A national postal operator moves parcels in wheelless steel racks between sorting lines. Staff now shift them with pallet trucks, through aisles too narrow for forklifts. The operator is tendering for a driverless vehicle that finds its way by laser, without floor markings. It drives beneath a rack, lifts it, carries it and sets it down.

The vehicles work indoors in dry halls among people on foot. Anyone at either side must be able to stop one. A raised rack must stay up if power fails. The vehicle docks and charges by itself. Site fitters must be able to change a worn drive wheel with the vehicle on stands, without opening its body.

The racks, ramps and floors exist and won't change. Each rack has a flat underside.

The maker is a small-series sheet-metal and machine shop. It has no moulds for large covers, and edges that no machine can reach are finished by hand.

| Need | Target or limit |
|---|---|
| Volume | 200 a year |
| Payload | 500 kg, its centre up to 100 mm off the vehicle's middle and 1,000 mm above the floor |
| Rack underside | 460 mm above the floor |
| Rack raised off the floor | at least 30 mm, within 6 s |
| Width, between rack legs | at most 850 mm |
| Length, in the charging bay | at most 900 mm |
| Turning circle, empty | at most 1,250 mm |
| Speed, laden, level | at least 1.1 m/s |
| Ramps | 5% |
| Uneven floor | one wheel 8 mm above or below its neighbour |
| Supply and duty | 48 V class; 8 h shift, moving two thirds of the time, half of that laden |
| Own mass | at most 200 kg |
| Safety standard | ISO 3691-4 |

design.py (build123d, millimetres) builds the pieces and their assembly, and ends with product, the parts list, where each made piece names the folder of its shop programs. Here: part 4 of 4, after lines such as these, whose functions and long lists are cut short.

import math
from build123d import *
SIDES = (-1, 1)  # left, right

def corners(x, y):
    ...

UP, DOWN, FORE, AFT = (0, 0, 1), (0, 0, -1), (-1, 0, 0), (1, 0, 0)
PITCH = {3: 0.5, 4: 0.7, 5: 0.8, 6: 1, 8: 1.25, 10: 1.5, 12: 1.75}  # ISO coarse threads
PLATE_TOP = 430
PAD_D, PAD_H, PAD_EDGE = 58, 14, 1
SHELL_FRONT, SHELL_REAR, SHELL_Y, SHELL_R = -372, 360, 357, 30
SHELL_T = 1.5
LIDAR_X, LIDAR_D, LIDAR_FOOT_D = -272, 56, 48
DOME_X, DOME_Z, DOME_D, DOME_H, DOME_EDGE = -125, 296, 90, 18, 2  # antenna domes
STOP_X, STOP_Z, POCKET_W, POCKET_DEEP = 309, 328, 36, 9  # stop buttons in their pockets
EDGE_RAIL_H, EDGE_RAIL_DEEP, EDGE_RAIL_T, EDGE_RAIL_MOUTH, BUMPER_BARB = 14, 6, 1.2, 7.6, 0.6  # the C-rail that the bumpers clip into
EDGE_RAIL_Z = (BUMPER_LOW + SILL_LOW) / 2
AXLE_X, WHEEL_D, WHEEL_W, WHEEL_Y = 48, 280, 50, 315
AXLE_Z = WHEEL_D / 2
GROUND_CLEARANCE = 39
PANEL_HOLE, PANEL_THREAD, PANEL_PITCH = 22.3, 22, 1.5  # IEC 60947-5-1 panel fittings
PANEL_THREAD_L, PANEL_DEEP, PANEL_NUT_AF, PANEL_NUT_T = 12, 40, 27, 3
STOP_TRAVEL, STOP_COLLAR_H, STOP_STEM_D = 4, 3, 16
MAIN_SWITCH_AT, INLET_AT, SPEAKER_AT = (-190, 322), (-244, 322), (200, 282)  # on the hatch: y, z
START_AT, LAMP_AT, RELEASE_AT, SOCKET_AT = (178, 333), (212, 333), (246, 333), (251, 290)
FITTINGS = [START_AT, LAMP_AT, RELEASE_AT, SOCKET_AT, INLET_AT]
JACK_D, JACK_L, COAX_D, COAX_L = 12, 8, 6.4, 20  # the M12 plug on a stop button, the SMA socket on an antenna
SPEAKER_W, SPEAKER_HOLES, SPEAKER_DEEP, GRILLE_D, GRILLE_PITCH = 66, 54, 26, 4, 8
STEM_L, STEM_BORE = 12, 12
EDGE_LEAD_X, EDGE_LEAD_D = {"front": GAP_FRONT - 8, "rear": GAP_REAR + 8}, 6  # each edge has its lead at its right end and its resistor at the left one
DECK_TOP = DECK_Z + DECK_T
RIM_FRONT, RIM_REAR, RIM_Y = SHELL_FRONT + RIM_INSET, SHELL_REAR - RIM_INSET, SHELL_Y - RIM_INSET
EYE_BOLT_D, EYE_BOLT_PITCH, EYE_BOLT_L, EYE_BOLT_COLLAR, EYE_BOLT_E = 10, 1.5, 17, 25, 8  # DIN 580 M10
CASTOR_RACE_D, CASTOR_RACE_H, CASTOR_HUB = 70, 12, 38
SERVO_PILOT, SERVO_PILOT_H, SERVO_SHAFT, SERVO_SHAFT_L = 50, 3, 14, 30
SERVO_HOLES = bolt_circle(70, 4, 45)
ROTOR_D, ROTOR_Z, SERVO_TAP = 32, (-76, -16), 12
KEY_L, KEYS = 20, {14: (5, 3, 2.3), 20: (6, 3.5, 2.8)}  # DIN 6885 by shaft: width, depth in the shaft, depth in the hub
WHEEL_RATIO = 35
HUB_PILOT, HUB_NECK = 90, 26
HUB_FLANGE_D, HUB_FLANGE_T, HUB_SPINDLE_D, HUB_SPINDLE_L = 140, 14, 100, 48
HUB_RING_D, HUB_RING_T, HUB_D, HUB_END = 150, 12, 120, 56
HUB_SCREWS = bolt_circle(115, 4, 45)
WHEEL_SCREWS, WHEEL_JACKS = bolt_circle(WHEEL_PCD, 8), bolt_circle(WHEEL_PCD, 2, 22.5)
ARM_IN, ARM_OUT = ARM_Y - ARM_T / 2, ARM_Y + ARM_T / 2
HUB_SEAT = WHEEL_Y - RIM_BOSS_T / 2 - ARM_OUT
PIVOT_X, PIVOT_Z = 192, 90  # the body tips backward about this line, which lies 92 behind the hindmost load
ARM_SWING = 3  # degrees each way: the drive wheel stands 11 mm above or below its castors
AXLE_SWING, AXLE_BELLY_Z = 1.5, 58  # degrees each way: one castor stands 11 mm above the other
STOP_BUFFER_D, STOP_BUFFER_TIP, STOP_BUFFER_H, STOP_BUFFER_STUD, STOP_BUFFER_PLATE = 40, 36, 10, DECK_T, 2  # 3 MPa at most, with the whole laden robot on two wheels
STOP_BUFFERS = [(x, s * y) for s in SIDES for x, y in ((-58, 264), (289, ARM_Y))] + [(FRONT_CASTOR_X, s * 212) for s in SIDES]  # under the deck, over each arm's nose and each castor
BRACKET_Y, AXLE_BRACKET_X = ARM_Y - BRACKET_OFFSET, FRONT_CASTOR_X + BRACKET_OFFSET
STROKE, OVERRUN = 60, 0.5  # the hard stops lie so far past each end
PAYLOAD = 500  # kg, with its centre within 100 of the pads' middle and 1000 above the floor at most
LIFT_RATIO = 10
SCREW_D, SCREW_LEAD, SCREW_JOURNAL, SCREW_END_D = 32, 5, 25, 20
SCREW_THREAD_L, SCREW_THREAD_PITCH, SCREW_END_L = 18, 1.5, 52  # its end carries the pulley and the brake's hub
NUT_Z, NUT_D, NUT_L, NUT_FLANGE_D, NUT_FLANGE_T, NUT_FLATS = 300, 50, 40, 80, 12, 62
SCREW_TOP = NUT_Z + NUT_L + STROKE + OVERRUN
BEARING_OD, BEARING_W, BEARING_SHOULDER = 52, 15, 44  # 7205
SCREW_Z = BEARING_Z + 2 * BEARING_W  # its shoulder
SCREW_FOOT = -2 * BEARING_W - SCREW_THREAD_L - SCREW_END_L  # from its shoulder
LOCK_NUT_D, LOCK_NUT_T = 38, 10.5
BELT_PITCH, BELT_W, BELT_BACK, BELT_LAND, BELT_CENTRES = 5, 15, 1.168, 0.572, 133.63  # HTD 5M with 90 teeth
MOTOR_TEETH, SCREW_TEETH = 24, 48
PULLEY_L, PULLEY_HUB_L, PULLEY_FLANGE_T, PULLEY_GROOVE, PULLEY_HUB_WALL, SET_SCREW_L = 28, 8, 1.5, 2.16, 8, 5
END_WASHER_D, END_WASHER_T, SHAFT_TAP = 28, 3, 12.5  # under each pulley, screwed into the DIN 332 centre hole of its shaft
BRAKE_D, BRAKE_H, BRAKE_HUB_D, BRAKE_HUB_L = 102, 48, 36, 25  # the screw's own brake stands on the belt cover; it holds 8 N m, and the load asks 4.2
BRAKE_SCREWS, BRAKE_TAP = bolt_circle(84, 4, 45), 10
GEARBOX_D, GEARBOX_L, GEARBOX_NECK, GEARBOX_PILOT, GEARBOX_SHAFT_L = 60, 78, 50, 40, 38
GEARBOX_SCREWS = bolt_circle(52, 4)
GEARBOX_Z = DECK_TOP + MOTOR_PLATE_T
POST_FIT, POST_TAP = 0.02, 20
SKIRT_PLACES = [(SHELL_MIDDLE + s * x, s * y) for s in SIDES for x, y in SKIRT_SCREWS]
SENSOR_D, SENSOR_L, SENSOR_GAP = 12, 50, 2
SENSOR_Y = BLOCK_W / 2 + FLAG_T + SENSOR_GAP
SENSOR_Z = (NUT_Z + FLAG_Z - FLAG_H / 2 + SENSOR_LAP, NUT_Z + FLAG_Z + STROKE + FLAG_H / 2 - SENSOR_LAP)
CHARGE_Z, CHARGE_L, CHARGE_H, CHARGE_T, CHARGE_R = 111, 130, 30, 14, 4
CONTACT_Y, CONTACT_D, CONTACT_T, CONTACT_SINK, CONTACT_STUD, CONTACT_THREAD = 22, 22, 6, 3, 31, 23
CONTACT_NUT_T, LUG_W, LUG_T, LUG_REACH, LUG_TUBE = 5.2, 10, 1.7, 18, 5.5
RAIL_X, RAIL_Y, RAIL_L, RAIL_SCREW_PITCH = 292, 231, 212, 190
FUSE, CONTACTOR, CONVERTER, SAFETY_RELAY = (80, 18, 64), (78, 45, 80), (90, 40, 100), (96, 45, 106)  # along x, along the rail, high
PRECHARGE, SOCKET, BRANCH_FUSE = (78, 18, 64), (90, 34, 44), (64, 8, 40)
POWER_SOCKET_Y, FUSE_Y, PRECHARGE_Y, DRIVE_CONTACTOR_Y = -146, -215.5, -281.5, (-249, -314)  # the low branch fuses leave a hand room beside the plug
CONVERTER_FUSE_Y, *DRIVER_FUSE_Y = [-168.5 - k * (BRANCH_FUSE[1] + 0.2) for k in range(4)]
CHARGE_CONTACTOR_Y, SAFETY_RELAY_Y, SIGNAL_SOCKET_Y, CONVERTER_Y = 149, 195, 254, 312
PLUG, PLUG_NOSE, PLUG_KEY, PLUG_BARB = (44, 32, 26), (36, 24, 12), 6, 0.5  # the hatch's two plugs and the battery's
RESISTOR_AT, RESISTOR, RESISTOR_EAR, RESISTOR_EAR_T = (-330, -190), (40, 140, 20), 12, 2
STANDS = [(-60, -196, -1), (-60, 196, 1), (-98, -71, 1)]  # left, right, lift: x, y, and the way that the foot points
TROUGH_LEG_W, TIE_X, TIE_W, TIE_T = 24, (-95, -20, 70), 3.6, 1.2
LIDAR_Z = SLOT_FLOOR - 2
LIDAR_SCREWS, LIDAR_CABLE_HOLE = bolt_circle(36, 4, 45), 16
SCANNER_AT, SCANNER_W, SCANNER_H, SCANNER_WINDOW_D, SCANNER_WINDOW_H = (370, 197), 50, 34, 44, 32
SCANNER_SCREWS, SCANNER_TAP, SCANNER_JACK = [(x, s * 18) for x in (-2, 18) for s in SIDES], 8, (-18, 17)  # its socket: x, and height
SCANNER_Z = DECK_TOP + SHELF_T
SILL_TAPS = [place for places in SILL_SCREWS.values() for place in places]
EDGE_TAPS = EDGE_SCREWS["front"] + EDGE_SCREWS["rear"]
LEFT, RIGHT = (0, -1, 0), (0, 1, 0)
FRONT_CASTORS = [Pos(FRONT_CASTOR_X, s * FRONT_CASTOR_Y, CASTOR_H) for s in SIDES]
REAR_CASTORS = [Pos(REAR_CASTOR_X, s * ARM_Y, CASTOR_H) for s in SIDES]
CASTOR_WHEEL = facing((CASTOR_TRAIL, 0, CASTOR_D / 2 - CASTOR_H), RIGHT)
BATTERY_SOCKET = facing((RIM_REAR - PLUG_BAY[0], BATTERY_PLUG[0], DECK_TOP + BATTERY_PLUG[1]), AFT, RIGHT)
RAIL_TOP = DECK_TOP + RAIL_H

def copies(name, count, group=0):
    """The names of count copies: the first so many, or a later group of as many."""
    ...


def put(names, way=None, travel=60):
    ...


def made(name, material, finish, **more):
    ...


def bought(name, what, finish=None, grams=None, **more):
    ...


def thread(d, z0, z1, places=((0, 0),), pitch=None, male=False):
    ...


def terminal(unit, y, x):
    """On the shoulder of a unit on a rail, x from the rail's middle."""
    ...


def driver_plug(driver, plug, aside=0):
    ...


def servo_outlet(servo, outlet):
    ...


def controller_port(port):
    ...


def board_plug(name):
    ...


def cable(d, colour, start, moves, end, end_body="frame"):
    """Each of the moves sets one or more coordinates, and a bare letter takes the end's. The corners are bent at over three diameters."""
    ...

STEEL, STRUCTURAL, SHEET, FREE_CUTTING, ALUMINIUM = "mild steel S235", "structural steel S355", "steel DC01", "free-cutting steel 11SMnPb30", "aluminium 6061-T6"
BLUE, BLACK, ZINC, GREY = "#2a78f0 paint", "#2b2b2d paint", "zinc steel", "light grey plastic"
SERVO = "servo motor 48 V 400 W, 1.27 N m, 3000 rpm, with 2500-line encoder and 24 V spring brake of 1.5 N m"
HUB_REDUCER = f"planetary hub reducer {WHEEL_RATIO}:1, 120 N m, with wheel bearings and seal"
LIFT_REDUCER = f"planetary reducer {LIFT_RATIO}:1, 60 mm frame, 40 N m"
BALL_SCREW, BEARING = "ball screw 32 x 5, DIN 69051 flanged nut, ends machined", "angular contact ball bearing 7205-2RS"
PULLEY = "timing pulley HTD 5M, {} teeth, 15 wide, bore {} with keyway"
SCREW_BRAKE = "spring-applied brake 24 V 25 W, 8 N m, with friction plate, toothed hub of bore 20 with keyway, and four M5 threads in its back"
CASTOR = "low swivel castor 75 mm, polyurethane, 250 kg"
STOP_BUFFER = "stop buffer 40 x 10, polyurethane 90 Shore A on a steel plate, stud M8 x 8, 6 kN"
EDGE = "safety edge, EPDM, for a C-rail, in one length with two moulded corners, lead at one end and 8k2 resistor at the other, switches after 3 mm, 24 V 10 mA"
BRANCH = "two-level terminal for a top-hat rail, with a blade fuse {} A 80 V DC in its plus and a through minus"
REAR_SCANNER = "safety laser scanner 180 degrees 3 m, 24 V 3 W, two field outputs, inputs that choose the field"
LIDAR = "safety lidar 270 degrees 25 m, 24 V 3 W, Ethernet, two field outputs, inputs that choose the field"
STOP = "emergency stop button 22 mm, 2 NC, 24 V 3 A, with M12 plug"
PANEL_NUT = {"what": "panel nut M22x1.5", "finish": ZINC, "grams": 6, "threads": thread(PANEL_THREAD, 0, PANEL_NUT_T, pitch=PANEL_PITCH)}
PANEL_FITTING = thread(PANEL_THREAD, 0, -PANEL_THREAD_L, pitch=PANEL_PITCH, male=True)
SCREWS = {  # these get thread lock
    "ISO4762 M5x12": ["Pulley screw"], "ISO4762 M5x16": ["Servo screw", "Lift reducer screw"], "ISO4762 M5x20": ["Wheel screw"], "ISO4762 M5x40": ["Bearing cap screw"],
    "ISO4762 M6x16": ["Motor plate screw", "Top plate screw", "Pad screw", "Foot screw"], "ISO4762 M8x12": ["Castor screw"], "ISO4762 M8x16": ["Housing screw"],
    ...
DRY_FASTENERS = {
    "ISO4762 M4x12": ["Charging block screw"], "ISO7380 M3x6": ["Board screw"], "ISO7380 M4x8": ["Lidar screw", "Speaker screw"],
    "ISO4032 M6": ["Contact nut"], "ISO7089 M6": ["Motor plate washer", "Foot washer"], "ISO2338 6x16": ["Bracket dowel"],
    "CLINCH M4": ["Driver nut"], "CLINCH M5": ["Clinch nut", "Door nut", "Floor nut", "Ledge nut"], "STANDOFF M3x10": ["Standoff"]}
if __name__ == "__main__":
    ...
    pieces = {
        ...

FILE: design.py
        **made("Front edge rail", "aluminium 6063-T6", "black anodised aluminium"), **made("Rear edge rail", "aluminium 6063-T6", "black anodised aluminium"),
        **made("Pivot bracket", ALUMINIUM, "aluminium"), **made("Pivot pin", "steel C45", "steel"), **made("Swing arm", STRUCTURAL, ZINC), **made("Castor seat", STEEL, ZINC),
        **made("Wheel rim", "cast iron", BLACK), **made("Tyre", "TPU", "black rubber"),
        **made("Bearing housing", "steel C45", "blackened steel"), **made("Bearing cap", "steel C45", "blackened steel"), **made("End stop", "steel C45", "blackened steel"),
        **made("Motor plate", STEEL, ZINC), **made("Nut block", ALUMINIUM, "aluminium"), **made("Switch flag", STEEL, ZINC), **made("Switch mast", STEEL, ZINC),
        **made("Sleeve foot", STEEL, "blackened steel"), **made("Guide sleeve", STEEL, "blackened steel"), **made("Pulley washer", STEEL, ZINC),
        **made("Buffer ring", "rubber NBR", "black rubber"), **made("Guide post", "hardened shaft steel", "steel"),
        **made("Post block", STEEL, BLACK), **made("Side channel", STEEL, BLACK), **made("Cross channel", STEEL, BLACK), **made("Frame lug", STEEL, BLACK),
        **made("Top plate", ALUMINIUM, "#3a3a3c paint"), **made("Pad", FREE_CUTTING, "blackened steel"), **made("Table skirt", "aluminium 5052-H32", BLACK),
        **made("Battery hoop", STEEL, ZINC), **made("Battery stop", STEEL, ZINC), **made("Battery retainer", STEEL, ZINC),
        **made("Charging block", "acetal (POM)", "black plastic"), **made("Charging contact", "copper", "silver"),
        **made("Driver stand", "aluminium 5052-H32", "aluminium"), **made("Thermal pad", "silicone", "grey rubber"), **made("Cable trough", SHEET, ZINC),
        **made("Control tray", "aluminium 5052-H32", "aluminium"), **made("IO board", "FR4", "green plastic"), **made("Lidar bridge", SHEET, BLACK),
        **made("Shell post", STEEL, ZINC), **made("Shell wall", SHEET, BLUE), **made("Nose deck", SHEET, BLUE), **made("Slot liner", SHEET, BLUE),
        **made("Shell ledge", SHEET, BLUE), **made("Stop pocket", STEEL, BLUE), **made("Rear hatch", SHEET, BLUE), **made("Battery door", SHEET, BLUE),
        **made("Antenna base", "ABS", "black plastic", threads=thread(PANEL_THREAD, -STEM_L, -SHELL_T, pitch=PANEL_PITCH, male=True)), **made("Antenna dome", "ABS", "#232327 plastic"),

        **bought("Servo motor", SERVO, "black paint", 1500), **bought("Servo rotor", SERVO, "steel", 400),
        **bought("Hub reducer housing", HUB_REDUCER, "steel", 2600, threads=thread(10, 0, HUB_FLANGE_T, HUB_SCREWS) + thread(5, -HUB_NECK, SERVO_TAP - HUB_NECK, SERVO_HOLES)),
        **bought("Hub reducer output", HUB_REDUCER, "steel", 1750, threads=thread(5, HUB_SEAT, HUB_SEAT - HUB_RING_T, WHEEL_SCREWS)),
        **bought("Hub reducer input", HUB_REDUCER, "steel", 130),
        **bought("Lift reducer housing", LIFT_REDUCER, "aluminium", 750, threads=thread(5, 0, SERVO_TAP, GEARBOX_SCREWS) + thread(5, GEARBOX_L, GEARBOX_L - SERVO_TAP, SERVO_HOLES)),
        **bought("Lift reducer output", LIFT_REDUCER, "steel", 180, threads=thread(5, -GEARBOX_SHAFT_L, SHAFT_TAP - GEARBOX_SHAFT_L)), **bought("Lift reducer input", LIFT_REDUCER, "steel", 100),
        **bought("Ball screw", BALL_SCREW, "steel", 1710, threads=thread(8, SCREW_TOP - SCREW_Z, SCREW_TOP - SCREW_Z - POST_TAP) + thread(5, SCREW_FOOT, SCREW_FOOT + SHAFT_TAP)
                 + thread(SCREW_JOURNAL, -2 * BEARING_W - SCREW_THREAD_L, -2 * BEARING_W, pitch=SCREW_THREAD_PITCH, male=True)),
        **bought("Ball nut", BALL_SCREW, "steel", 650),
        **bought("Screw brake", SCREW_BRAKE, "black paint", 1500, threads=thread(5, 0, BRAKE_TAP, BRAKE_SCREWS)), **bought("Screw brake hub", SCREW_BRAKE, "steel", 130),
        **bought("Bearing outer ring", BEARING, "steel", 65), **bought("Bearing inner ring", BEARING, "steel", 65),
        **bought("Lock nut", "self-locking slotted nut GUK M25x1.5, with nylon ring", "steel", 45, threads=thread(SCREW_JOURNAL, 0, LOCK_NUT_T, pitch=SCREW_THREAD_PITCH)),
        **bought("Screw pulley", PULLEY.format(SCREW_TEETH, SCREW_END_D), "aluminium", 230),
        **bought("Motor pulley", PULLEY.format(MOTOR_TEETH, SERVO_SHAFT), "aluminium", 60, threads=[
            {"male": False, "d": 5, "pitch": PITCH[5], "from": [SERVO_SHAFT / 2 + PULLEY_HUB_WALL, 0, PULLEY_HUB_L / 2], "to": [SERVO_SHAFT / 2 + KEYS[SERVO_SHAFT][2], 0, PULLEY_HUB_L / 2]}]),
        **bought("Screw key", "parallel key DIN 6885 A 6x6x20", "steel", 5), **bought("Motor key", "parallel key DIN 6885 A 5x5x20", "steel", 4),
        **bought("Timing belt", "timing belt round-tooth 5 mm, 15 wide, endless, 450 long, 90 teeth", "black rubber", 23, material="rubber", flexible=True),
        **bought("Guide bush", "sintered bronze bush 30 x 38 x 30, bore D7", "bronze", 85), **bought("Pivot bush", "flanged composite bush 30 x 34 x 26, flange 42", "bronze", 46),
        **bought("Pin circlip", "shaft circlip DIN 471 30 x 1.5, groove 28.6 x 1.6", "blackened spring steel", 3.2, material="spring steel"),
        **bought("Pin shim", "shim ring 30 x 42 x 1, steel, DIN 988", "steel", 5.3), **bought("Pin washer", "heavy washer DIN 6340 M12, 35 x 5, hardened", "blackened steel", 32),
        **bought("Arm buffer stud", STOP_BUFFER, ZINC, 21, threads=thread(8, 0, STOP_BUFFER_STUD, male=True)), **bought("Arm buffer", STOP_BUFFER, "black rubber", 11, material="polyurethane rubber"),
        **bought("Foot pin", "slotted spring pin ISO 8752 5 x 14, heavy duty, 17.54 kN", "oiled spring steel", 1.3, material="spring steel"),
        **bought("Eye bolt", "eye bolt DIN580 M10, 230 kg, steel C15E, zinc-plated", ZINC, 93, material="forged steel C15E", threads=thread(EYE_BOLT_D, -EYE_BOLT_L, 0, male=True)),
        **bought("Front castor plate", CASTOR, ZINC, 420), **bought("Front castor fork", CASTOR, ZINC, 450), **bought("Front castor wheel", CASTOR, "black rubber", 380),
        **bought("Rear castor plate", CASTOR, ZINC, 420), **bought("Rear castor fork", CASTOR, ZINC, 450), **bought("Rear castor wheel", CASTOR, "black rubber", 380),
        **bought("Front bumper", EDGE, "#2b2b2d rubber", 250, material="rubber"),
        **bought("Rear bumper", f"{EDGE}, 35 mm overtravel between the corners", "#2b2b2d rubber", 300, material="rubber"),
        **bought("Rear scanner", REAR_SCANNER, "#232327 plastic", 120, threads=thread(4, 0, SCANNER_TAP, SCANNER_SCREWS)), **bought("Rear scanner window", REAR_SCANNER, "#232327 plastic", 40),
        **bought("Lidar", LIDAR, "#232327 plastic", 110, threads=thread(4, 0, 9, LIDAR_SCREWS)), **bought("Lidar window", LIDAR, "#10f0f0 plastic", 70),
        **bought("Stop button", STOP, "black plastic", 40, threads=PANEL_FITTING), **bought("Stop button head", STOP, "#f03c1e plastic", 8),
        **bought("Start button", "push button 22 mm, 1 NO, 24 V 3 A", "green plastic", 30, threads=PANEL_FITTING),
        **bought("Status lamp", "signal lamp 22 mm with LED, 24 V 0.5 W", "orange plastic", 22, threads=PANEL_FITTING),
        **bought("Service socket", "RJ45 panel socket 22 mm", "black plastic", 25, threads=PANEL_FITTING),
        **bought("Brake release switch", "key switch 22 mm, 2 NO and 1 NC, 24 V 3 A", "chrome", 70, threads=PANEL_FITTING),
        **bought("Charging socket", "keyed panel socket 22 mm, 2 shrouded poles, 80 V 25 A", "black plastic", 40, threads=PANEL_FITTING),
        **bought("Main switch", "main switch, 2 poles, 80 V 40 A DC", "black plastic", 160, threads=thread(PANEL_THREAD, 0, 7, pitch=PANEL_PITCH, male=True)),
        **{name: bought(name, **PANEL_NUT)[name] for name in ("Stop button nut", "Antenna nut", "Main switch nut", "Fitting nut")},
        **bought("Speaker", "speaker 8 ohm 3 W", "black plastic", 90, threads=thread(4, 0, -6, corners(SPEAKER_HOLES / 2, SPEAKER_HOLES / 2))),
        **bought("Antenna", "Wi-Fi patch antenna 2.4 and 5 GHz, self-adhesive, with SMA socket", GREY, 25),
        **bought("Lift switch", "inductive proximity switch M12, 4 mm, PNP, 24 V 0.2 A", "chrome", 30, threads=thread(SENSOR_D, 0, SENSOR_L, pitch=1, male=True)),
        **bought("Lift switch nut", "panel nut M12x1", "chrome", 4, threads=thread(SENSOR_D, 0, 4, pitch=1)),
        **bought("Battery", "LiFePO4 battery 51.2 V 30 Ah, 90 A peak, with protection board, thermistor, CAN and two sunk handles", "dark grey paint", 16000),  # 150 Wh a litre
        **bought("Battery plug", "keyed latching plug, 2 poles 80 V 63 A and 4 signal contacts", "orange plastic", 60),
        **bought("Contact lug", "bare ring terminal 6 mm2, M6", "tin", 2.1, material="copper, tinned"),
        **bought("Grommet", "rubber grommet for a 25 mm hole, 25 x 21, 8 mm panel", "black rubber", 3, material="rubber"),
        **bought("Lead grommet", "rubber grommet for a 12 mm hole, 12 x 10, 8 mm panel", "black rubber", 1, material="rubber"),
        **bought("Cable tie", "cable tie 3.6 x 200, nylon, 180 N", "black plastic", 1, material="pa66", flexible=True),
        **bought("DIN rail", "top-hat rail EN 60715 35x7.5", ZINC, 55),
        **bought("Main fuse", "slow fuse 10 x 38, 32 A 80 V DC, in a holder for a top-hat rail", GREY, 90),
        **bought("Converter fuse", BRANCH.format(5), GREY, 25), **bought("Driver fuse", f"{BRANCH.format(20)}, bridged to its neighbours", GREY, 25),
        **bought("Contactor", "DC contactor, 2 poles, 80 V 63 A, coil 24 V 4 W, with mirror contact", GREY, 380),
        **bought("Converter", "DC-DC converter 48 V to 24 V 120 W", "aluminium", 450),
        **bought("Safety relay", "configurable safety relay 24 V 5 W, 20 inputs for contacts, 8k2 edges and scanners, 8 safe outputs of 2 A, with muting, delays and Ethernet", "yellow plastic", 350),
        **bought("Precharge resistor", "twin resistor 2 x 10 ohm 25 W, in a case for a top-hat rail", GREY, 90),
        **bought("Braking resistor", "aluminium-clad braking resistor 2.5 ohm 100 W, 1.5 kW for 1 s, with a thermal switch that opens at 150 C", "aluminium", 280),
        **bought("Power socket", "keyed socket for a top-hat rail, 4 poles, 80 V 40 A", GREY, 90), **bought("Power plug", "keyed latching plug, 4 poles, 80 V 40 A", "black plastic", 50),
        **bought("Signal socket", "keyed socket for a top-hat rail, 12 poles, 24 V 3 A", GREY, 70), **bought("Signal plug", "keyed latching plug, 12 poles, 24 V 3 A", "green plastic", 30),
        **bought("Cable duct", "self-adhesive wiring duct 40 x 20, PVC", GREY, 45, material="PVC"),
        **bought("Servo driver", "servo driver 48 V, 15 A, 35 A peak, CANopen, with safe torque off, safe speed, braking chopper and a separately fed brake output", "black paint", 300),
        **bought("Controller", "navigation controller 24 V 25 W, with Wi-Fi, inertial sensor, CAN and audio output", "dark grey paint", 650),
        **{name: {"bought": f"{size}, thread lock"} for size, names in SCREWS.items() for name in names},
        **{name: {"bought": size} for size, names in DRY_FASTENERS.items() for name in names}}

    PIN_PARTS = ("Pivot pin", "Pin washer", "Pin screw", "Pin shim", "Pin circlip")
    bodies = {"frame": ["Chassis deck-1"],
              "front axle": ["Front axle-1", *copies("Castor seat", 2, 1), *copies("Front castor plate", 2), *copies("Castor screw", 8), *[f"{name}-3" for name in PIN_PARTS]],
              "table": ["Top plate-1", "Ball nut-1", "Nut block-1", "Switch flag-1", *copies("Flag screw", 2), *copies("Ball nut screw", 6), *copies("Block screw", 2),
                        *copies("Side channel", 2), *copies("Cross channel", 2), *copies("Post block", 4), *copies("Guide post", 4), *copies("Post screw", 4),
                        *copies("Top plate screw", 8), *copies("Pad", 4), *copies("Pad facing", 4), *copies("Pad screw", 4), "Frame lug-1",
                        *copies("Table skirt", 2), *copies("Skirt screw", len(SKIRT_PLACES))],
              "ball screw": ["Ball screw-1", *copies("Bearing inner ring", 2), "Lock nut-1", "End stop-1", "End stop screw-1", "Screw pulley-1", *copies("Screw key", 2), "Screw brake hub-1", "Pulley washer-1", "Pulley screw-1"],
              "motor pulley": ["Lift reducer output-1", "Motor pulley-1", "Motor key-1", "Pulley set screw-1", "Pulley washer-2", "Pulley screw-2"],
              "lift rotor": ["Servo rotor-3", "Lift reducer input-1"]}
    joints = [{"name": "lift", "type": "slide", "on": "frame", "moves": "table", "at": [0, 0, NUT_Z], "axis": UP, "range": [0, STROKE]},
              {"name": "front axle", "type": "hinge", "on": "frame", "moves": "front axle", "at": [AXLE_BRACKET_X, 0, PIVOT_Z], "axis": AFT, "range": [-AXLE_SWING, AXLE_SWING]},
              {"name": "ball screw", "type": "hinge", "on": "frame", "moves": "ball screw", "at": [0, 0, SCREW_Z], "axis": UP},
              {"name": "motor pulley", "type": "hinge", "on": "frame", "moves": "motor pulley", "at": [-BELT_CENTRES, 0, GEARBOX_Z], "axis": UP},
              {"name": "lift rotor", "type": "hinge", "on": "frame", "moves": "lift rotor", "at": [-BELT_CENTRES, 0, GEARBOX_Z + GEARBOX_L], "axis": UP}]
    couples = [{"follows": "ball screw", "drive": "lift", "ratio": -360 / SCREW_LEAD, "between": ["Ball screw-1", "Ball nut-1"], "unit": True},
               {"follows": "motor pulley", "drive": "ball screw", "between": ["Motor pulley-1", "Screw pulley-1"], "belt": "Timing belt-1"},
               {"follows": "lift rotor", "drive": "motor pulley", "ratio": LIFT_RATIO, "between": ["Lift reducer input-1", "Lift reducer output-1"], "unit": True}]
    # Lift: 1.27 N m x 10 x 2 on a lead of 5 would give 25 kN; the driver's current limit holds it to what the screw, belt and end stop bear
    drives = [{"joint": "lift", "by": ["Servo motor-3", "Servo rotor-3"], "rated": 8000, "peak": 11000, "speed": 12, "brake": True}]
    LEFT_RAIL = ["Power socket-1", "Converter fuse-1", *copies("Driver fuse", 3), "Main fuse-1", *copies("Contactor", 2), "Precharge resistor-1"]
    RIGHT_RAIL = ["Contactor-3", "Safety relay-1", "Signal socket-1", "Converter-1"]
    CROSSING = [*copies("Cross web", 2), "Rear web-1"]
    joins = [*[[plate, name, "weld"] for plate in ("Chassis deck-1", "Chassis floor-1") for name in ("Chassis rim-1", *copies("Long web", 2), *CROSSING)],
             *[["Chassis rim-1", name, "weld"] for name in copies("Long web", 2)],
             *[[plate, name, "weld"] for plate in ("Chassis deck-1", "Chassis rim-1") for name in copies("Nose web", 2) + copies("Jack post", 4)],
             *[[long, cross, "weld"] for long in copies("Long web", 2) for cross in CROSSING],
             *[[member, f"Castor seat-{k + 1}", "weld"] for k, member in enumerate((*copies("Swing arm", 2), "Front axle-1", "Front axle-1"))],
             *[join for k, member in enumerate((*copies("Swing arm", 2), "Front axle-1")) for join in (
                 [f"Pivot pin-{k + 1}", member, "press"], [f"Pivot pin-{k + 1}", f"Pin circlip-{k + 1}", "snap"],
                 *[[name, f"Pivot bracket-{k + 1}", "press"] for name in copies("Pivot bush", 2, k) + copies("Bracket dowel", 2, k)])],
             *[[f"Pad-{n}", f"Pad facing-{n}", "glue"] for n in range(1, 5)],
             *[[f"Arm buffer stud-{k + 1}", f"Arm buffer-{k + 1}", "glue"] for k in range(len(STOP_BUFFERS))],  # sold bonded to its plate
             *[[holder, pin, "press"] for k in range(4) for pin in copies("Foot pin", 2, k) for holder in (f"Sleeve foot-{k + 1}", "Chassis deck-1")],
             *[[side, cross, "weld"] for side in copies("Side channel", 2) for cross in copies("Cross channel", 2)], ["Cross channel-2", "Frame lug-1", "weld"],
             *[[f"Side channel-{k % 2 + 1}", block, "weld"] for k, block in enumerate(copies("Post block", 4))],
             *[[f"Guide sleeve-{n}", f"{name}-{n}", how] for n in range(1, 5) for name, how in (("Sleeve foot", "weld"), ("Buffer ring", "glue"))],
             *[[f"Guide sleeve-{k + 1}", bush, "press"] for k in range(4) for bush in copies("Guide bush", 2, k)],
             *[["Shell wall-1", name, "weld"] for name in ("Nose deck-1", "Slot liner-1", *copies("Shell ledge", 2), *copies("Stop pocket", 2))],
             ["Nose deck-1", "Slot liner-1", "weld"],
             *[[sheet, nut, "press"] for sheet, name, count in (("Shell wall-1", "Clinch nut", 6), ("Rear hatch-1", "Door nut", 4), ("Chassis floor-1", "Floor nut", 4)) for nut in copies(name, count)],
             *[[f"{sheet}-{k + 1}", nut, "press"] for sheet, name, count in (("Shell post", "Ledge nut", 4), ("Driver stand", "Driver nut", 3)) for k in range(count) for nut in copies(name, 2, k)],
             *[[f"Cable trough-{k + 1}", tie, "tie"] for k in range(2) for tie in copies("Cable tie", len(TIE_X), k)], ["Battery hoop-1", "Cable duct-1", "glue"],
             *[["Control tray-1", post, "press"] for post in copies("Standoff", 4)],
             *[[f"{end} edge rail-1", f"{end} bumper-1", "snap"] for end in ("Front", "Rear")], ["Battery-1", "Battery plug-1", "snap"],
             *[["DIN rail-1", name, "snap"] for name in LEFT_RAIL], *[["DIN rail-2", name, "snap"] for name in RIGHT_RAIL],
             *[[f"{name} socket-1", f"{name} plug-1", "snap"] for name in ("Power", "Signal")]]
    stops = [{"joint": "front axle", "at": s * AXLE_SWING, "between": [seat, buffer]} for s, seat, buffer in zip(SIDES, copies("Castor seat", 2, 1), copies("Arm buffer", 2, 2))]
    wheels, drive_steps = [], []

    def bracket_steps(k, way):
        """A pivot bracket with its bushes, which lie along way."""
        return [put(f"Pivot bracket-{k + 1}"), put(f"Pivot bush-{2 * k + 1}", [-v for v in way]), put(f"Pivot bush-{2 * k + 2}", way), put(copies("Bracket dowel", 2, k), UP)]

    for k, (s, side) in enumerate(zip(SIDES, ("left", "right"))):
        n, out, inward = k + 1, (0, s, 0), (0, -s, 0)
        bodies |= {f"{side} arm": [f"Swing arm-{n}", f"Castor seat-{n}", f"Rear castor plate-{n}", *copies("Castor screw", 4, k + 2), f"Hub reducer housing-{n}", *copies("Hub reducer screw", 4, k),
                                   f"Servo motor-{n}", *copies("Servo screw", 4, k), *[f"{name}-{n}" for name in PIN_PARTS]],
                   f"{side} wheel": [f"Hub reducer output-{n}", f"Wheel rim-{n}", f"Tyre-{n}", *copies("Wheel screw", 8, k)],
                   f"{side} rotor": [f"Servo rotor-{n}", f"Hub reducer input-{n}"], f"{side} stop": [f"Stop button head-{n}"]}
        joints += [{"name": f"{side} arm", "type": "hinge", "on": "frame", "moves": f"{side} arm", "at": [PIVOT_X, s * BRACKET_Y, PIVOT_Z], "axis": LEFT, "range": [-ARM_SWING, ARM_SWING]},
                   {"name": f"{side} wheel", "type": "hinge", "on": f"{side} arm", "moves": f"{side} wheel", "at": [AXLE_X, s * WHEEL_Y, AXLE_Z], "axis": LEFT},
                   {"name": f"{side} rotor", "type": "hinge", "on": f"{side} arm", "moves": f"{side} rotor", "at": [AXLE_X, s * ARM_IN, AXLE_Z], "axis": LEFT},
                   {"name": f"{side} stop", "type": "slide", "on": "frame", "moves": f"{side} stop", "at": [STOP_X, s * (SHELL_Y - POCKET_DEEP), STOP_Z], "axis": inward, "range": [0, STOP_TRAVEL]}]
        stops += [{"joint": f"{side} arm", "at": way * ARM_SWING, "between": [f"{member}-{n}", buffer]}
                  for way, member, buffer in zip(SIDES, ("Swing arm", "Castor seat"), copies("Arm buffer", 2, k))]
        couples += [{"follows": f"{side} rotor", "drive": f"{side} wheel", "ratio": -WHEEL_RATIO, "between": [f"Hub reducer input-{n}", f"Hub reducer output-{n}"], "unit": True}]
        drives += [{"joint": f"{side} wheel", "by": [f"Servo motor-{n}", f"Servo rotor-{n}"], "rated": 41, "peak": 110, "speed": 514, "brake": True}]
        joins += [[f"Tyre-{n}", f"Wheel rim-{n}", "overmould"], [f"Antenna-{n}", f"Antenna base-{n}", "glue"], [f"Antenna dome-{n}", f"Antenna base-{n}", "glue"]]
        wheels += [[f"{side} wheel", f"Tyre-{n}"]]
        for end, carrier, place in (("front", "front axle", FRONT_CASTORS[k]), ("rear", f"{side} arm", REAR_CASTORS[k])):
            castor, piece = f"{end} {side} castor", f"{end.title()} castor"
            bodies |= {f"{castor} fork": [f"{piece} fork-{n}"], f"{castor} wheel": [f"{piece} wheel-{n}"]}
            joints += [{"name": f"{castor} swivel", "type": "hinge", "on": carrier, "moves": f"{castor} fork", "at": list((place * Pos(0, 0, -CASTOR_RACE_H)).position), "axis": UP},
                       {"name": f"{castor} wheel", "type": "hinge", "on": f"{castor} fork", "moves": f"{castor} wheel", "at": list((place * CASTOR_WHEEL).position), "axis": LEFT}]
            wheels += [[f"{castor} wheel", f"{piece} wheel-{n}"]]
        drive_steps += [
            {"group": f"{side} wheel", "steps": [put(f"Wheel rim-{n}"), {"put": [f"Tyre-{n}"], "in_place": "poured"}]},
            {"group": f"{side} bracket", "steps": bracket_steps(k, RIGHT)},
            {"group": f"{side} drive", "steps": [
                put(f"Swing arm-{n}"), put(f"Castor seat-{n}", AFT), put(f"Pivot pin-{n}", inward), put(f"Pin washer-{n}", out), put(f"Pin screw-{n}", out),
                put([f"Hub reducer housing-{n}", f"Hub reducer output-{n}", f"Hub reducer input-{n}"], out), put(copies("Hub reducer screw", 4, k), inward),
                put([f"Servo motor-{n}", f"Servo rotor-{n}"], inward), put(copies("Servo screw", 4, k), inward, 160),
                put(f"@{side} bracket", inward, 160), put(f"Pin shim-{n}", inward), put(f"Pin circlip-{n}", inward),
                put([f"Rear castor {part}-{n}" for part in ("plate", "fork", "wheel")], DOWN), put(copies("Castor screw", 4, k + 2), DOWN, 110),
                put(f"@{side} wheel", out), put(copies("Wheel screw", 8, k), out)]},
            # To change a wheel, the robot is set on stands under its jack posts, 300 up, and the whole unit comes down on four screws; its motor's two plugs are then in reach
            put(f"@{side} drive", DOWN, 290), put(copies("Bracket screw", 4, k), DOWN, 110)]

    axle_steps = [
        {"group": "axle bracket", "steps": bracket_steps(2, FORE)},
        {"group": "axle", "steps": [
            put("Front axle-1"), put("Castor seat-3", LEFT), put("Castor seat-4", RIGHT), put("Pivot pin-3", AFT), put("Pin washer-3", FORE), put("Pin screw-3", FORE),
            put("@axle bracket", AFT, 110), put("Pin shim-3", AFT), put("Pin circlip-3", AFT),
            *[put([f"Front castor {part}-{n}" for part in ("plate", "fork", "wheel")], DOWN) for n in (1, 2)], put(copies("Castor screw", 8), DOWN, 110)]},
        put("@axle", DOWN, 140), put(copies("Bracket screw", 4, 2), DOWN, 110)]

    # The feet are screwed down loosely. The robot's own bare lift frame, with its posts, is lowered onto the nut block and run through the stroke, which sets them;
    # they are tightened, the frame is lifted out to take its plate, and the deck is drilled through the feet and pinned.
    guide_steps = [step for k in range(4) for step in (
        {"group": f"guide {k + 1}", "steps": [put(f"Sleeve foot-{k + 1}"), put(f"Guide sleeve-{k + 1}", UP), put(f"Guide bush-{2 * k + 1}", DOWN, 110), put(f"Guide bush-{2 * k + 2}", UP),
                                              put(f"Buffer ring-{k + 1}", UP)]},
        put(f"@guide {k + 1}", UP, 250), put(copies("Foot washer", 4, k), UP), put(copies("Foot screw", 4, k), UP), put(copies("Foot pin", 2, k), UP))]

    driver_steps = []
    for k, (_, _, s) in enumerate(STANDS):
        n, way = k + 1, (0, -s, 0)
        driver_steps += [{"group": f"driver {n}", "steps": [put(f"Driver stand-{n}"), put(copies("Driver nut", 2, k), (0, s, 0)), put(f"Thermal pad-{n}", way), put(f"Servo driver-{n}", way),
                                                            put(copies("Driver screw", 2, k), way)]},
                         put(f"@driver {n}", UP, 280), put(copies("Stand screw", 2, k), UP)]

    order = [
        put("Chassis deck-1"), put(CROSSING, DOWN, 100), put(copies("Long web", 2), DOWN, 100), put("Chassis rim-1", DOWN, 100), put(copies("Nose web", 2) + copies("Jack post", 4), DOWN, 100),
        {"group": "floor", "steps": [put("Chassis floor-1"), put(copies("Floor nut", 4), UP)]}, put("@floor", DOWN),
        put("Front sill-1", FORE, 280), put("Rear sill-1", AFT, 150), put("Side sill-1", LEFT), put("Side sill-2", RIGHT),
        *[put([f"Sill screw-{k + 1}" for k, (_, out) in enumerate(SILL_TAPS) if out == way], way) for way in (FORE, AFT, LEFT, RIGHT)],
        put("Front edge rail-1", FORE, 280), put("Rear edge rail-1", AFT, 150),
        *[put([f"Edge rail screw-{k + 1}" for k, (_, out) in enumerate(EDGE_TAPS) if out == way], way) for way in (FORE, AFT, LEFT, RIGHT)],
        {"group": "charger", "steps": [put("Charging block-1"), put(copies("Charging contact", 2), AFT), put(copies("Contact nut", 2), FORE), put(copies("Contact nut", 2, 1), FORE),
                                       put(copies("Contact lug", 2), FORE), put(copies("Contact nut", 2, 2), FORE)]},
        put("@charger", AFT), put(copies("Charging block screw", 2), AFT), put(["Grommet-1", *copies("Lead grommet", 3)], UP),
        put(copies("Eye bolt", 4), UP), put(copies("Eye nut", 4), DOWN, 100),
        {"group": "spindle", "steps": [
            put(["Ball screw-1", "Ball nut-1"]), put("Nut block-1", UP, 120), put(copies("Ball nut screw", 6), DOWN), put("End stop-1", UP), put("End stop screw-1", UP),
            put("Switch flag-1", RIGHT), put(copies("Flag screw", 2), RIGHT), put("Bearing cap-1", DOWN, 120),
            put(["Bearing outer ring-2", "Bearing inner ring-2"], DOWN, 120), put(["Bearing outer ring-1", "Bearing inner ring-1"], DOWN, 120), put("Lock nut-1", DOWN, 80),
            put("Bearing housing-1", DOWN, 120), put(copies("Bearing cap screw", 4), DOWN, 100), put(copies("Screw key", 2), AFT)]},
        put("@spindle", UP, 90), put(copies("Housing screw", 4), DOWN, 110), put("Screw pulley-1", DOWN, 100), put("Screw brake hub-1", DOWN), put("Pulley washer-1", DOWN), put("Pulley screw-1", DOWN, 80),
        {"group": "lift drive", "steps": [
            put(["Lift reducer housing-1", "Lift reducer output-1", "Lift reducer input-1"]), put("Motor key-1", AFT), put("Motor plate-1", DOWN), put(copies("Lift reducer screw", 4), DOWN),
            put("Motor pulley-1", DOWN), put("Pulley washer-2", DOWN), put("Pulley screw-2", DOWN), put("Pulley set screw-1", AFT, 30),
            put(["Servo motor-3", "Servo rotor-3"], UP), put(copies("Servo screw", 4, 2), UP, 160)]},
        put("@lift drive", UP), put(copies("Motor plate washer", 4), DOWN, 100), put(copies("Motor plate screw", 4), DOWN, 100),
        {"put": ["Timing belt-1"], "in_place": "wound"},  # an endless belt, slipped over the flanges from below with the motor slid in
        # The brake's screws are tightened only once the cover is on and its toothed disc has set it true to the screw
        {"group": "belt cover", "steps": [put("Belt cover-1"), put("Screw brake-1", UP), put(copies("Brake screw", 4), DOWN)]},
        put("@belt cover", DOWN), put(copies("Belt cover screw", 4), DOWN),
        *[put([stud, buffer], DOWN, 100) for stud, buffer in zip(copies("Arm buffer stud", len(STOP_BUFFERS)), copies("Arm buffer", len(STOP_BUFFERS)))],
        *guide_steps, *axle_steps, *drive_steps, put(copies("Wheel guard", 2), UP, 240), put(copies("Guard screw", 4), UP),
        {"group": "mast", "steps": [put("Switch mast-1"), put(copies("Lift switch", 2), RIGHT), put(copies("Lift switch nut", 2), LEFT), put(copies("Lift switch nut", 2, 1), RIGHT)]},
        put("@mast", UP, 280), put(copies("Mast screw", 2), UP),
        *driver_steps,
        put(copies("Cable trough", 2), UP, 280), put(copies("Trough screw", 4), UP),
        {"put": copies("Cable tie", 2 * len(TIE_X)), "in_place": "tied"},  # drawn shut only once the harness lies in the troughs
        {"group": "controls", "steps": [put("Control tray-1"), put(copies("Standoff", 4), DOWN), put("IO board-1", UP), put(copies("Board screw", 4), UP)]},
        put("@controls", UP), put(copies("Tray screw", 4), UP), put("Controller-1", UP), put(copies("Controller screw", 4), UP),
        {"group": "lidar", "steps": [put("Lidar bridge-1"), put(["Lidar-1", "Lidar window-1"], UP), put(copies("Lidar screw", 4), DOWN)]},
        put("@lidar", UP), put(copies("Bridge screw", 4), UP),
        {"group": "scanner", "steps": [put("Scanner shelf-1"), put(["Rear scanner-1", "Rear scanner window-1"], UP), put(copies("Scanner screw", 4), DOWN)]},
        put("@scanner", UP), put(copies("Shelf screw", 2), UP),
        put(copies("DIN rail", 2), UP), put(copies("Rail screw", 4), UP), *[put(name, UP) for name in LEFT_RAIL + RIGHT_RAIL],
        put("Braking resistor-1", UP), put(copies("Resistor screw", 2), UP),
        put(["Battery hoop-1", "Battery stop-1"], UP, 280), put([*copies("Hoop screw", 4), *copies("Battery stop screw", 2)], UP), put("Cable duct-1", UP),
        *[step for k in range(4) for step in ({"group": f"post {k + 1}", "steps": [put(f"Shell post-{k + 1}"), put(copies("Ledge nut", 2, k), DOWN)]}, put(f"@post {k + 1}", UP))],
        put(copies("Shell post screw", 8), UP),
        put("Front bumper-1", FORE, 280), put("Rear bumper-1", AFT, 150),
        {"group": "shell", "steps": [
            put("Shell wall-1"), put("Slot liner-1", UP, 250), put("Nose deck-1", FORE, 170), put(copies("Shell ledge", 2), UP, 80), put("Stop pocket-1", RIGHT), put("Stop pocket-2", LEFT),
            put(copies("Clinch nut", 6), FORE, 20),
            *[step for n, out, inward in ((1, LEFT, RIGHT), (2, RIGHT, LEFT)) for step in (
                put([f"Stop button-{n}", f"Stop button head-{n}"], out), put(f"Antenna base-{n}", out), put([f"Stop button nut-{n}", f"Antenna nut-{n}"], inward),
                put(f"Antenna-{n}", out), put(f"Antenna dome-{n}", out))]]},
        put("@shell", UP, 360), put(copies("Ledge screw", 8), UP),  # its four leads are plugged in through the open top
        {"group": "hatch", "steps": [
            put("Rear hatch-1"), put(copies("Door nut", 4), FORE), put(["Main switch-1", "Speaker-1"], FORE),
            put(["Main switch nut-1", "Start button-1", "Status lamp-1", "Brake release switch-1", "Service socket-1", "Charging socket-1", *copies("Speaker screw", 4)], AFT),
            put(copies("Fitting nut", len(FITTINGS)), FORE)]},
        put("@hatch", AFT), put(copies("Hatch screw", 6), AFT), put(["Power plug-1", "Signal plug-1"], UP, 250),

        {"group": "table", "steps": [
            put("Side channel-1"), put(copies("Cross channel", 2), RIGHT), put("Side channel-2", RIGHT), put(copies("Post block", 4), UP), put("Frame lug-1", DOWN), put(copies("Guide post", 4), DOWN),
            put(copies("Post screw", 4), UP), put("Top plate-1", UP), put(copies("Top plate screw", 8), DOWN, 80), put(copies("Pad", 4), UP), put(copies("Pad screw", 4), DOWN),
            put(copies("Pad facing", 4), UP), put(copies("Table skirt", 2), DOWN), put(copies("Skirt screw", len(SKIRT_PLACES)), DOWN, 80)]},
        put("@table", UP, 300), put(copies("Block screw", 2), AFT, 320),
        put("Battery-1", AFT, 320), put("Battery retainer-1", AFT), put(copies("Retainer screw", 2), AFT), put("Battery plug-1", AFT),
        put("Battery door-1", AFT), put(copies("Door screw", 4), AFT)]

    # 48 V rail: battery, 90 A peak > its plug > slow fuse 32 A > power socket and plug > main switch > contactors 1 and 2 in series > a 20 A fuse each > three drivers;
    #   6 mm2 to these fuses, 2 x 2.5 mm2 for 90 C behind them. Travel takes 22 A at most, and 55 A for under 2 s; the lift runs at a standstill.
    #   The pack's 1536 Wh last 8 h at a mean of 160 W: on the move two thirds of the time, and half of that laden. Always laden and moving, it lasts 5 h between visits to the charger.
    #   The converter hangs on the main switch through a 5 A fuse, on 2 x 1 mm2.
    #   Contactor 1 closes first and fills the drivers' capacitors through the precharge resistor (20 ohm, 2.6 A); contactor 2 bridges it half a second later.
    #   Above 60 V the left driver's chopper puts the braking resistor on the bus: 1.4 kW, for the 540 J of a laden stop. If it stays on, the resistor's thermal switch trips the safety relay.
    #   Each driver feeds its motor and brake by one cable of 4 x 1.5 + 2 x 0.5 mm2, and reads its encoder by another; the lift's driver also feeds the screw's brake. The wheels' cables lie in a loop that lets a drive unit down by 290.
    #   Contactor 3 joins the charging contacts to the battery through the fuse, for 25 A. The charging socket lies on the battery's side of the main switch, so it also wakes a flat pack.
    # 24 V rail: converter, 5 A > safety relay (with contactors 1 and 2, the brakes and the rear scanner, 2.1 A, as the lift's two brakes open only while the wheels' are shut), I/O board (0.3 A) and controller (1.5 A), which feeds the lidar and the drivers' logic.
    # Safety relay in: both stop buttons, the front and the rear safety edge, the two field outputs of the lidar and of the rear scanner, the braking resistor's thermal switch,
    #   start button, brake release key and the mirror contacts of contactors 1 and 2.
    # Safety relay out: a coil each of contactors 1 and 2, both scanners' choice of field and, by one lead from driver to driver, safe torque off, safe speed and the brakes' only supply.
    #   Any trip brakes the motors for up to 1 s (stop category 1); then the relay takes off the torque and drops the brakes, whatever the controller does.
    #   A stop button, safety edge or the thermal switch also opens both contactors, and latches until Start is pressed. A scanner's trip ends by itself 2 s after the field is clear.
    #   From full speed a laden stop takes 0.75 m on the level and 1.4 m down a 5% slope, with the load forward and the tyres at their grip of 0.6; the lidar's field is then 1.9 m long.
    #   Safe speed is 0.2 m/s in reverse, where a laden stop takes 40 mm and the rear scanner's field is 250 deep and 100 wider than the robot on each side.
    #   Under a rack and at the charger it is 0.1 m/s, and the fields are only narrowed, to the robot's width or round the charger's head. The safety edges back them up.
    #   The brake release key holds the torque off and lifts the wheels' brakes, not the lift's, so that a dead robot can be pushed; the hand charger gives the power if the battery can't.
    # I/O board: the relay's state and both lift switches in; the coil of contactor 3 and the status lamp out.
    #   Its supply, CAN, inputs and outputs each have a plug that fits no other kind: JST VH with 2 pins, PH with 4, XH with 3 and XH with 2.
    # Controller: CAN to the I/O board, and through the drivers to the battery (charge, current, temperature); Ethernet to lidar, safety relay and service socket; speaker and both antennas.
    # The hatch comes off on its power plug, signal plug and the service socket's RJ45 plug; the shell on an M12 plug at each stop button and an SMA plug at each antenna.
    first, second = DRIVE_CONTACTOR_Y
    lug_x, coil_z = RIM_REAR - 2 * CONTACT_NUT_T - LUG_TUBE / 2, RAIL_TOP + CONTACTOR[2]
    scanner_jack = SCANNER_AT[0] + SCANNER_JACK[0], SCANNER_AT[1] - SCANNER_W / 2 - JACK_L, SCANNER_Z + SCANNER_JACK[1]
    stop_y, antenna_y = SHELL_Y - POCKET_DEEP - PANEL_DEEP - JACK_L, SHELL_Y - COAX_L

    def battery(z):
        return tuple((BATTERY_SOCKET * Pos(-PLUG[0] / 2, z, PLUG[2] / 2)).position)

    def branch(y, x):
        return terminal(BRANCH_FUSE, y, x)

    def resistor(x):
        return RESISTOR_AT[0] + x, RESISTOR_AT[1] + RESISTOR[1] / 2, DECK_TOP + RESISTOR[2] / 2

    def edge(which):
        return EDGE_LEAD_X[which], RIM_Y + EDGE_RAIL_DEEP / 2, EDGE_RAIL_Z

    def switch(y, z):
        return SHELL_REAR - PANEL_DEEP, MAIN_SWITCH_AT[0] + y, MAIN_SWITCH_AT[1] + z

    def fitting(at):
        return SHELL_REAR + SHELL_T - PANEL_DEEP, *at

    def plug(socket_y, x, y):
        return RAIL_X + x, socket_y + y, RAIL_TOP + SOCKET[2] + PLUG[2]

    def power(x, y):
        return terminal(SOCKET, POWER_SOCKET_Y + y, x)

    def signal(x, y):
        return terminal(SOCKET, SIGNAL_SOCKET_Y + y, x)

    def relay(x, y):
        return terminal(SAFETY_RELAY, SAFETY_RELAY_Y + y, x)

    cables = [
        # Battery, main switch and contactors
        cable(5, "red", battery(0), "y-150 x,y,z262 z", terminal(FUSE, FUSE_Y, 35)),
        cable(5, "red", terminal(FUSE, FUSE_Y, -37), "z214 x,y z", power(-41, -12)),
        cable(5, "black", battery(-9), "y-118 x,y,z255 z", power(-41, 12)),
        cable(5, "red", plug(POWER_SOCKET_Y, 6, -8), "z240 y,z280 z x", switch(-14, -12)),
        cable(5, "black", plug(POWER_SOCKET_Y, 6, 8), "z240 y,z280 z x", switch(4, -12)),
        cable(5, "red", plug(POWER_SOCKET_Y, -10, -8), "z240 y,z280 z x", switch(-14, 12)),
        cable(5, "black", plug(POWER_SOCKET_Y, -10, 8), "z240 y,z280 z x", switch(4, 12)),
        cable(7.5, "black", fitting(INLET_AT), "x265 y x", switch(-5, 0)),
        cable(5, "red", power(-33, -12), "z232 x,y z", terminal(CONTACTOR, first + 11, -27)),
        cable(5, "black", power(-41, 0), "z240 x,y z", terminal(CONTACTOR, first - 11, -36)),
        cable(5, "red", terminal(CONTACTOR, first + 11, 27), "z242 y z", terminal(CONTACTOR, second + 11, 27)),
        cable(5, "black", terminal(CONTACTOR, first - 11, 36), "z242 y z", terminal(CONTACTOR, second - 11, 36)),
        cable(5, "grey", terminal(CONTACTOR, first + 2, 33), "z228 y z", terminal(PRECHARGE, PRECHARGE_Y, 33)),
        cable(5, "grey", terminal(PRECHARGE, PRECHARGE_Y, -26), "z228 y z", terminal(CONTACTOR, second, -26)),
        # Branch fuses, drivers, braking resistor and converter
        cable(5, "red", terminal(CONTACTOR, second + 11, -35), "z252 x,y z", branch(DRIVER_FUSE_Y[1], 27.5)),
        cable(5, "black", terminal(CONTACTOR, second - 11, -35), "z260 x,y z", branch(DRIVER_FUSE_Y[2], 27.5)),
        cable(7.5, "black", branch(DRIVER_FUSE_Y[2], -27.5), "z195 x214 x182,y-131,z201 x35 x5,z275 x,y z", driver_plug(0, "supply", -4)),
        cable(7.5, "black", branch(DRIVER_FUSE_Y[0], -27.5), "z195 x225 x190,y-109,z201 x-41 x-57,z271 x-79,y-23 y142 x,y z", driver_plug(1, "supply")),
        cable(7.5, "black", branch(DRIVER_FUSE_Y[1], -27.5), "z195 x220 x186,y-120,z201 x-120 x-175,z225 x-178,y-110,z272 x,y z", driver_plug(2, "supply")),
        cable(6, "white", resistor(8), "y-90 x-260,y-110,z160 x-200,y-145 x-125,z230 x-70,z258 x,y z", driver_plug(0, "supply", 5)),
        cable(5, "black", power(36, 11), "z191 x,y z", branch(CONVERTER_FUSE_Y, 27.5)),
        cable(5, "black", branch(CONVERTER_FUSE_Y, -27.5), "z188 x232 x237,y-150,z300 y-135,z345 y-100,z358 y102 y167 x,y,z288 z", terminal(CONVERTER, CONVERTER_Y - 12, -32)),
        # Charging contacts
        cable(5, "red", (lug_x, CONTACT_Y + LUG_REACH, CHARGE_Z), "y52 x324,y80,z84 y121 z250 x,y z", terminal(CONTACTOR, CHARGE_CONTACTOR_Y - 11, -31)),
        cable(5, "black", (lug_x, LUG_REACH - CONTACT_Y, CHARGE_Z), "y5 x317,y30,z80 y116 z262 x,y z", terminal(CONTACTOR, CHARGE_CONTACTOR_Y + 11, -31)),
        cable(5, "red", terminal(CONTACTOR, CHARGE_CONTACTOR_Y - 11, 33), "z300 x237,y130,z365 y-125 x248,y-200,z290 x,y,z260 z", terminal(FUSE, FUSE_Y + 4, -27)),
        cable(5, "black", terminal(CONTACTOR, CHARGE_CONTACTOR_Y + 11, 33), "z315 x229,y142,z365 y-118 x,y,z310 z", power(-33, 6)),
        # Motors with brakes, and encoders
        cable(10, "orange", driver_plug(0, "motor"), "z258 x-140,y-225,z335 x-70,y-235,z375 x,y,z365 z", servo_outlet(0, 0), "left arm"),
        cable(10, "orange", driver_plug(1, "motor"), "z258 x-125,y225,z335 x-55,y235,z375 x,y,z365 z", servo_outlet(1, 0), "right arm"),
        cable(10, "orange", driver_plug(2, "motor", -2), "z305 x-207,y-72 y,z x", servo_outlet(2, 0)),
        cable(4, "grey", (0, -BRAKE_D / 2, GROUND_CLEARANCE + BRAKE_H / 2), "y-75 z170 y-58,z205 x z250 y z", driver_plug(2, "motor", 6)),
        cable(5, "green", driver_plug(0, "encoder"), "z270 x-125,y-140,z345 x,y z", servo_outlet(0, 1), "left arm"),
        cable(5, "green", driver_plug(1, "encoder"), "z270 x-125,y140,z345 x,y z", servo_outlet(1, 1), "right arm"),
        cable(5, "green", driver_plug(2, "encoder"), "z x-195,y-50 y x", servo_outlet(2, 1)),
        # CAN
        cable(4, "violet", board_plug("can"), "z196 x-243,y180 y,z x", controller_port("board")),
        cable(5, "violet", driver_plug(1, "can", -4), "z270 x-80,y225 x-140 x-190,y265,z x-225,y x", controller_port("drivers")),
        cable(5, "violet", driver_plug(1, "can", 4), "z255 x-70,y110 y-40 x,y z", driver_plug(2, "can", 4)),
        cable(5, "violet", driver_plug(2, "can", -4), "z245 x,y z", driver_plug(0, "can", 4)),
        cable(5, "violet", driver_plug(0, "can", -4), "z249 x-59,y-129 x-38,y-114,z239 x-5,z210 x85 x135,z x203,y-126 x,y-128 y", battery(9)),
        # 24 V
        cable(5, "grey", terminal(CONVERTER, CONVERTER_Y - 12, 36), "z262 x,y z", relay(43, 16)),
        cable(4, "grey", terminal(CONVERTER, CONVERTER_Y, 32), "z256 x254,y294 x217,y243 y132 x153 x89,z199 x-120 x-197,z179 x-252 x-289,y181 x,y z", board_plug("supply")),
        cable(5, "grey", terminal(CONVERTER, CONVERTER_Y + 12, 32), "z270 x258,y292 x225,y236 y132 x152 x83,z205 x-119 x-173,z201 x-233,y155,z171 y198 y,z x", controller_port("supply")),
        # Safety relay: inputs
        cable(4, "yellow", (STOP_X, -stop_y, STOP_Z), "y-270 x228,y-183,z345 y-108,z357 y97 x257,y135,z342 x,y,z297 z", relay(28, -16)),
        cable(4, "yellow", (STOP_X, stop_y, STOP_Z), "y275 y240,z310 x,y,z280 z", relay(28, 16)),
        cable(4, "yellow", edge("front"), "y333 z215 x-134,y260 y160 x-128,y108,z199 x88 x170,z257 x213 x,y,z271 z", relay(-43, -17)),
        cable(4, "yellow", edge("rear"), "y333 x238,z95 z284 x262,y324 x,y,z280 z", relay(-27, 17)),
        cable(4, "yellow", resistor(-8), "y-90 x-300,y-95,z190 x-205,y-100 y90 x-170,y114 x-128,z199 x88 x165,z250 x213 x,y,z262 z", relay(-43, -7)),
        cable(5, "yellow", scanner_jack, "y140 z262 x,y z", relay(43, -12)),
        cable(5, "yellow", (LIDAR_X - 3, 0, LIDAR_Z - 8), "z165 x-210 y85 x-185,y108 x-160,z205 x80 x150,z263 x215 x,y,z285 z", relay(-35, -17)),
        cable(4, "grey", signal(32, -8), "z255 x,y z", relay(35, 8)),
        cable(5, "blue", relay(-43, 17), "z262 x182,y126 x146 x79,z205 x-154 x-164,z197 x-217,y175,z158 y201 y,z x", controller_port("relay")),
        # Safety relay: outputs
        cable(5, "grey", relay(-27, -5), "z325 x221,y125,z357 y-110 y-170,z335 x,y,z290 z", (RAIL_X - 8, first, coil_z)),
        cable(5, "grey", relay(-27, 5), "z335 x213,y125,z357 y-110 y-170,z335 x,y,z290 z", (RAIL_X - 8, second, coil_z)),
        cable(5, "yellow", relay(-35, 5), "z314 x195,y126 x148 x78,z211 x38 x2,z252 x,y z", driver_plug(1, "safety", 4)),
        cable(5, "yellow", driver_plug(1, "safety", -4), "z245 x-52,y110 y-40 x,y z", driver_plug(2, "safety", 4)),
        cable(5, "yellow", driver_plug(2, "safety", -4), "z268 x,y z", driver_plug(0, "safety")),
        cable(4, "grey", relay(-43, 5), "z255 x209,y126 x150 x91,z199 x-125 x-191,z184 x-237 x-253,y150 x,y z", board_plug("stop")),
        # Hatch fittings
        cable(4, "grey", fitting(START_AT), "x y,z290 z", plug(SIGNAL_SOCKET_Y, -6, -10)),
        cable(4, "grey", fitting(LAMP_AT), "x y,z290 z", plug(SIGNAL_SOCKET_Y, 4, -2)),
        cable(5, "grey", fitting(RELEASE_AT), "x y,z290 z", plug(SIGNAL_SOCKET_Y, -6, 8)),
        cable(4, "grey", (SHELL_REAR - SPEAKER_DEEP, *SPEAKER_AT), "x y,z245 z", plug(SIGNAL_SOCKET_Y, 14, -10)),
        cable(4, "grey", signal(-40, -8), "z245 x212,y190 y114 x150 x90,z199 x-125 x-200,z186 x-270,y100 x,y z", board_plug("lamp")),
        cable(4, "grey", signal(-40, 8), "z280 x212,y200 y120 x150 x80,z205 x-125 x-180,z196 x-218,y150,z186 y228 y,z x", controller_port("speaker")),
        cable(5, "blue", fitting(SOCKET_AT), "x222 y132,z287 x163 x79,z211 x-136 x-188,z208 x-228,y152,z191 y231 y,z x", controller_port("service")),
        # Charging contactor, lift switches, lidar and antennas
        cable(4, "grey", board_plug("charge"), "z178 x-199,y120 x-128,z199 x90 x150,z256 x177,y136,z290 x,y z", (RAIL_X, CHARGE_CONTACTOR_Y, coil_z)),
        cable(4, "grey", (0, SENSOR_Y + SENSOR_L, SENSOR_Z[0]), "y114 x-25,z250 x-60,z205 x-125 x-200,z196 x-238 x,y z", board_plug("lower")),
        cable(4, "grey", (0, SENSOR_Y + SENSOR_L, SENSOR_Z[1]), "y120 x-9,z269 x-71,z211 x-120 x-191,z202 x-225 x,y z", board_plug("upper")),
        cable(5, "blue", (LIDAR_X + 3, 0, LIDAR_Z - 8), "z175 x-219 y75 x-238,y110,z168 y185 y,z x", controller_port("lidar")),
        cable(3, "black", (DOME_X, -antenna_y, DOME_Z), "y-280 x-214,y-240,z275 y250 y280,z185 x-235,y,z x", controller_port("left antenna")),
        cable(3, "black", (DOME_X, antenna_y, DOME_Z), "y296 x-165 x-216,z190 x-235,y,z x", controller_port("right antenna"))]

    product = {
        "name": "Laser SLAM lifting AGV", "yearly": 200, "pieces": pieces, "bodies": bodies, "joins": joins, "joints": joints, "stops": stops, "couples": couples,
        "drives": drives, "cables": cables, "order": order,
        "rolls": {"along": FORE, "wheels": wheels},
        "tools": [{"on": "Top plate-1", "at": [0, 0, PLATE_TOP + PAD_H], "payload_kg": PAYLOAD}],
        "carries": [{"on": copies("Pad facing", 4), "newtons": round(PAYLOAD * 9.81)}],
        "show": [{"move": {"roll": 600}, "seconds": 1.5}, {"move": {"lift": STROKE}, "seconds": 1.5}, {"move": {"roll": 0}, "seconds": 1.5}, {"move": {"lift": 0}, "seconds": 1.5}],
        "spec": {"grams": 170000, "volts": 48, "run_hours": 8}}
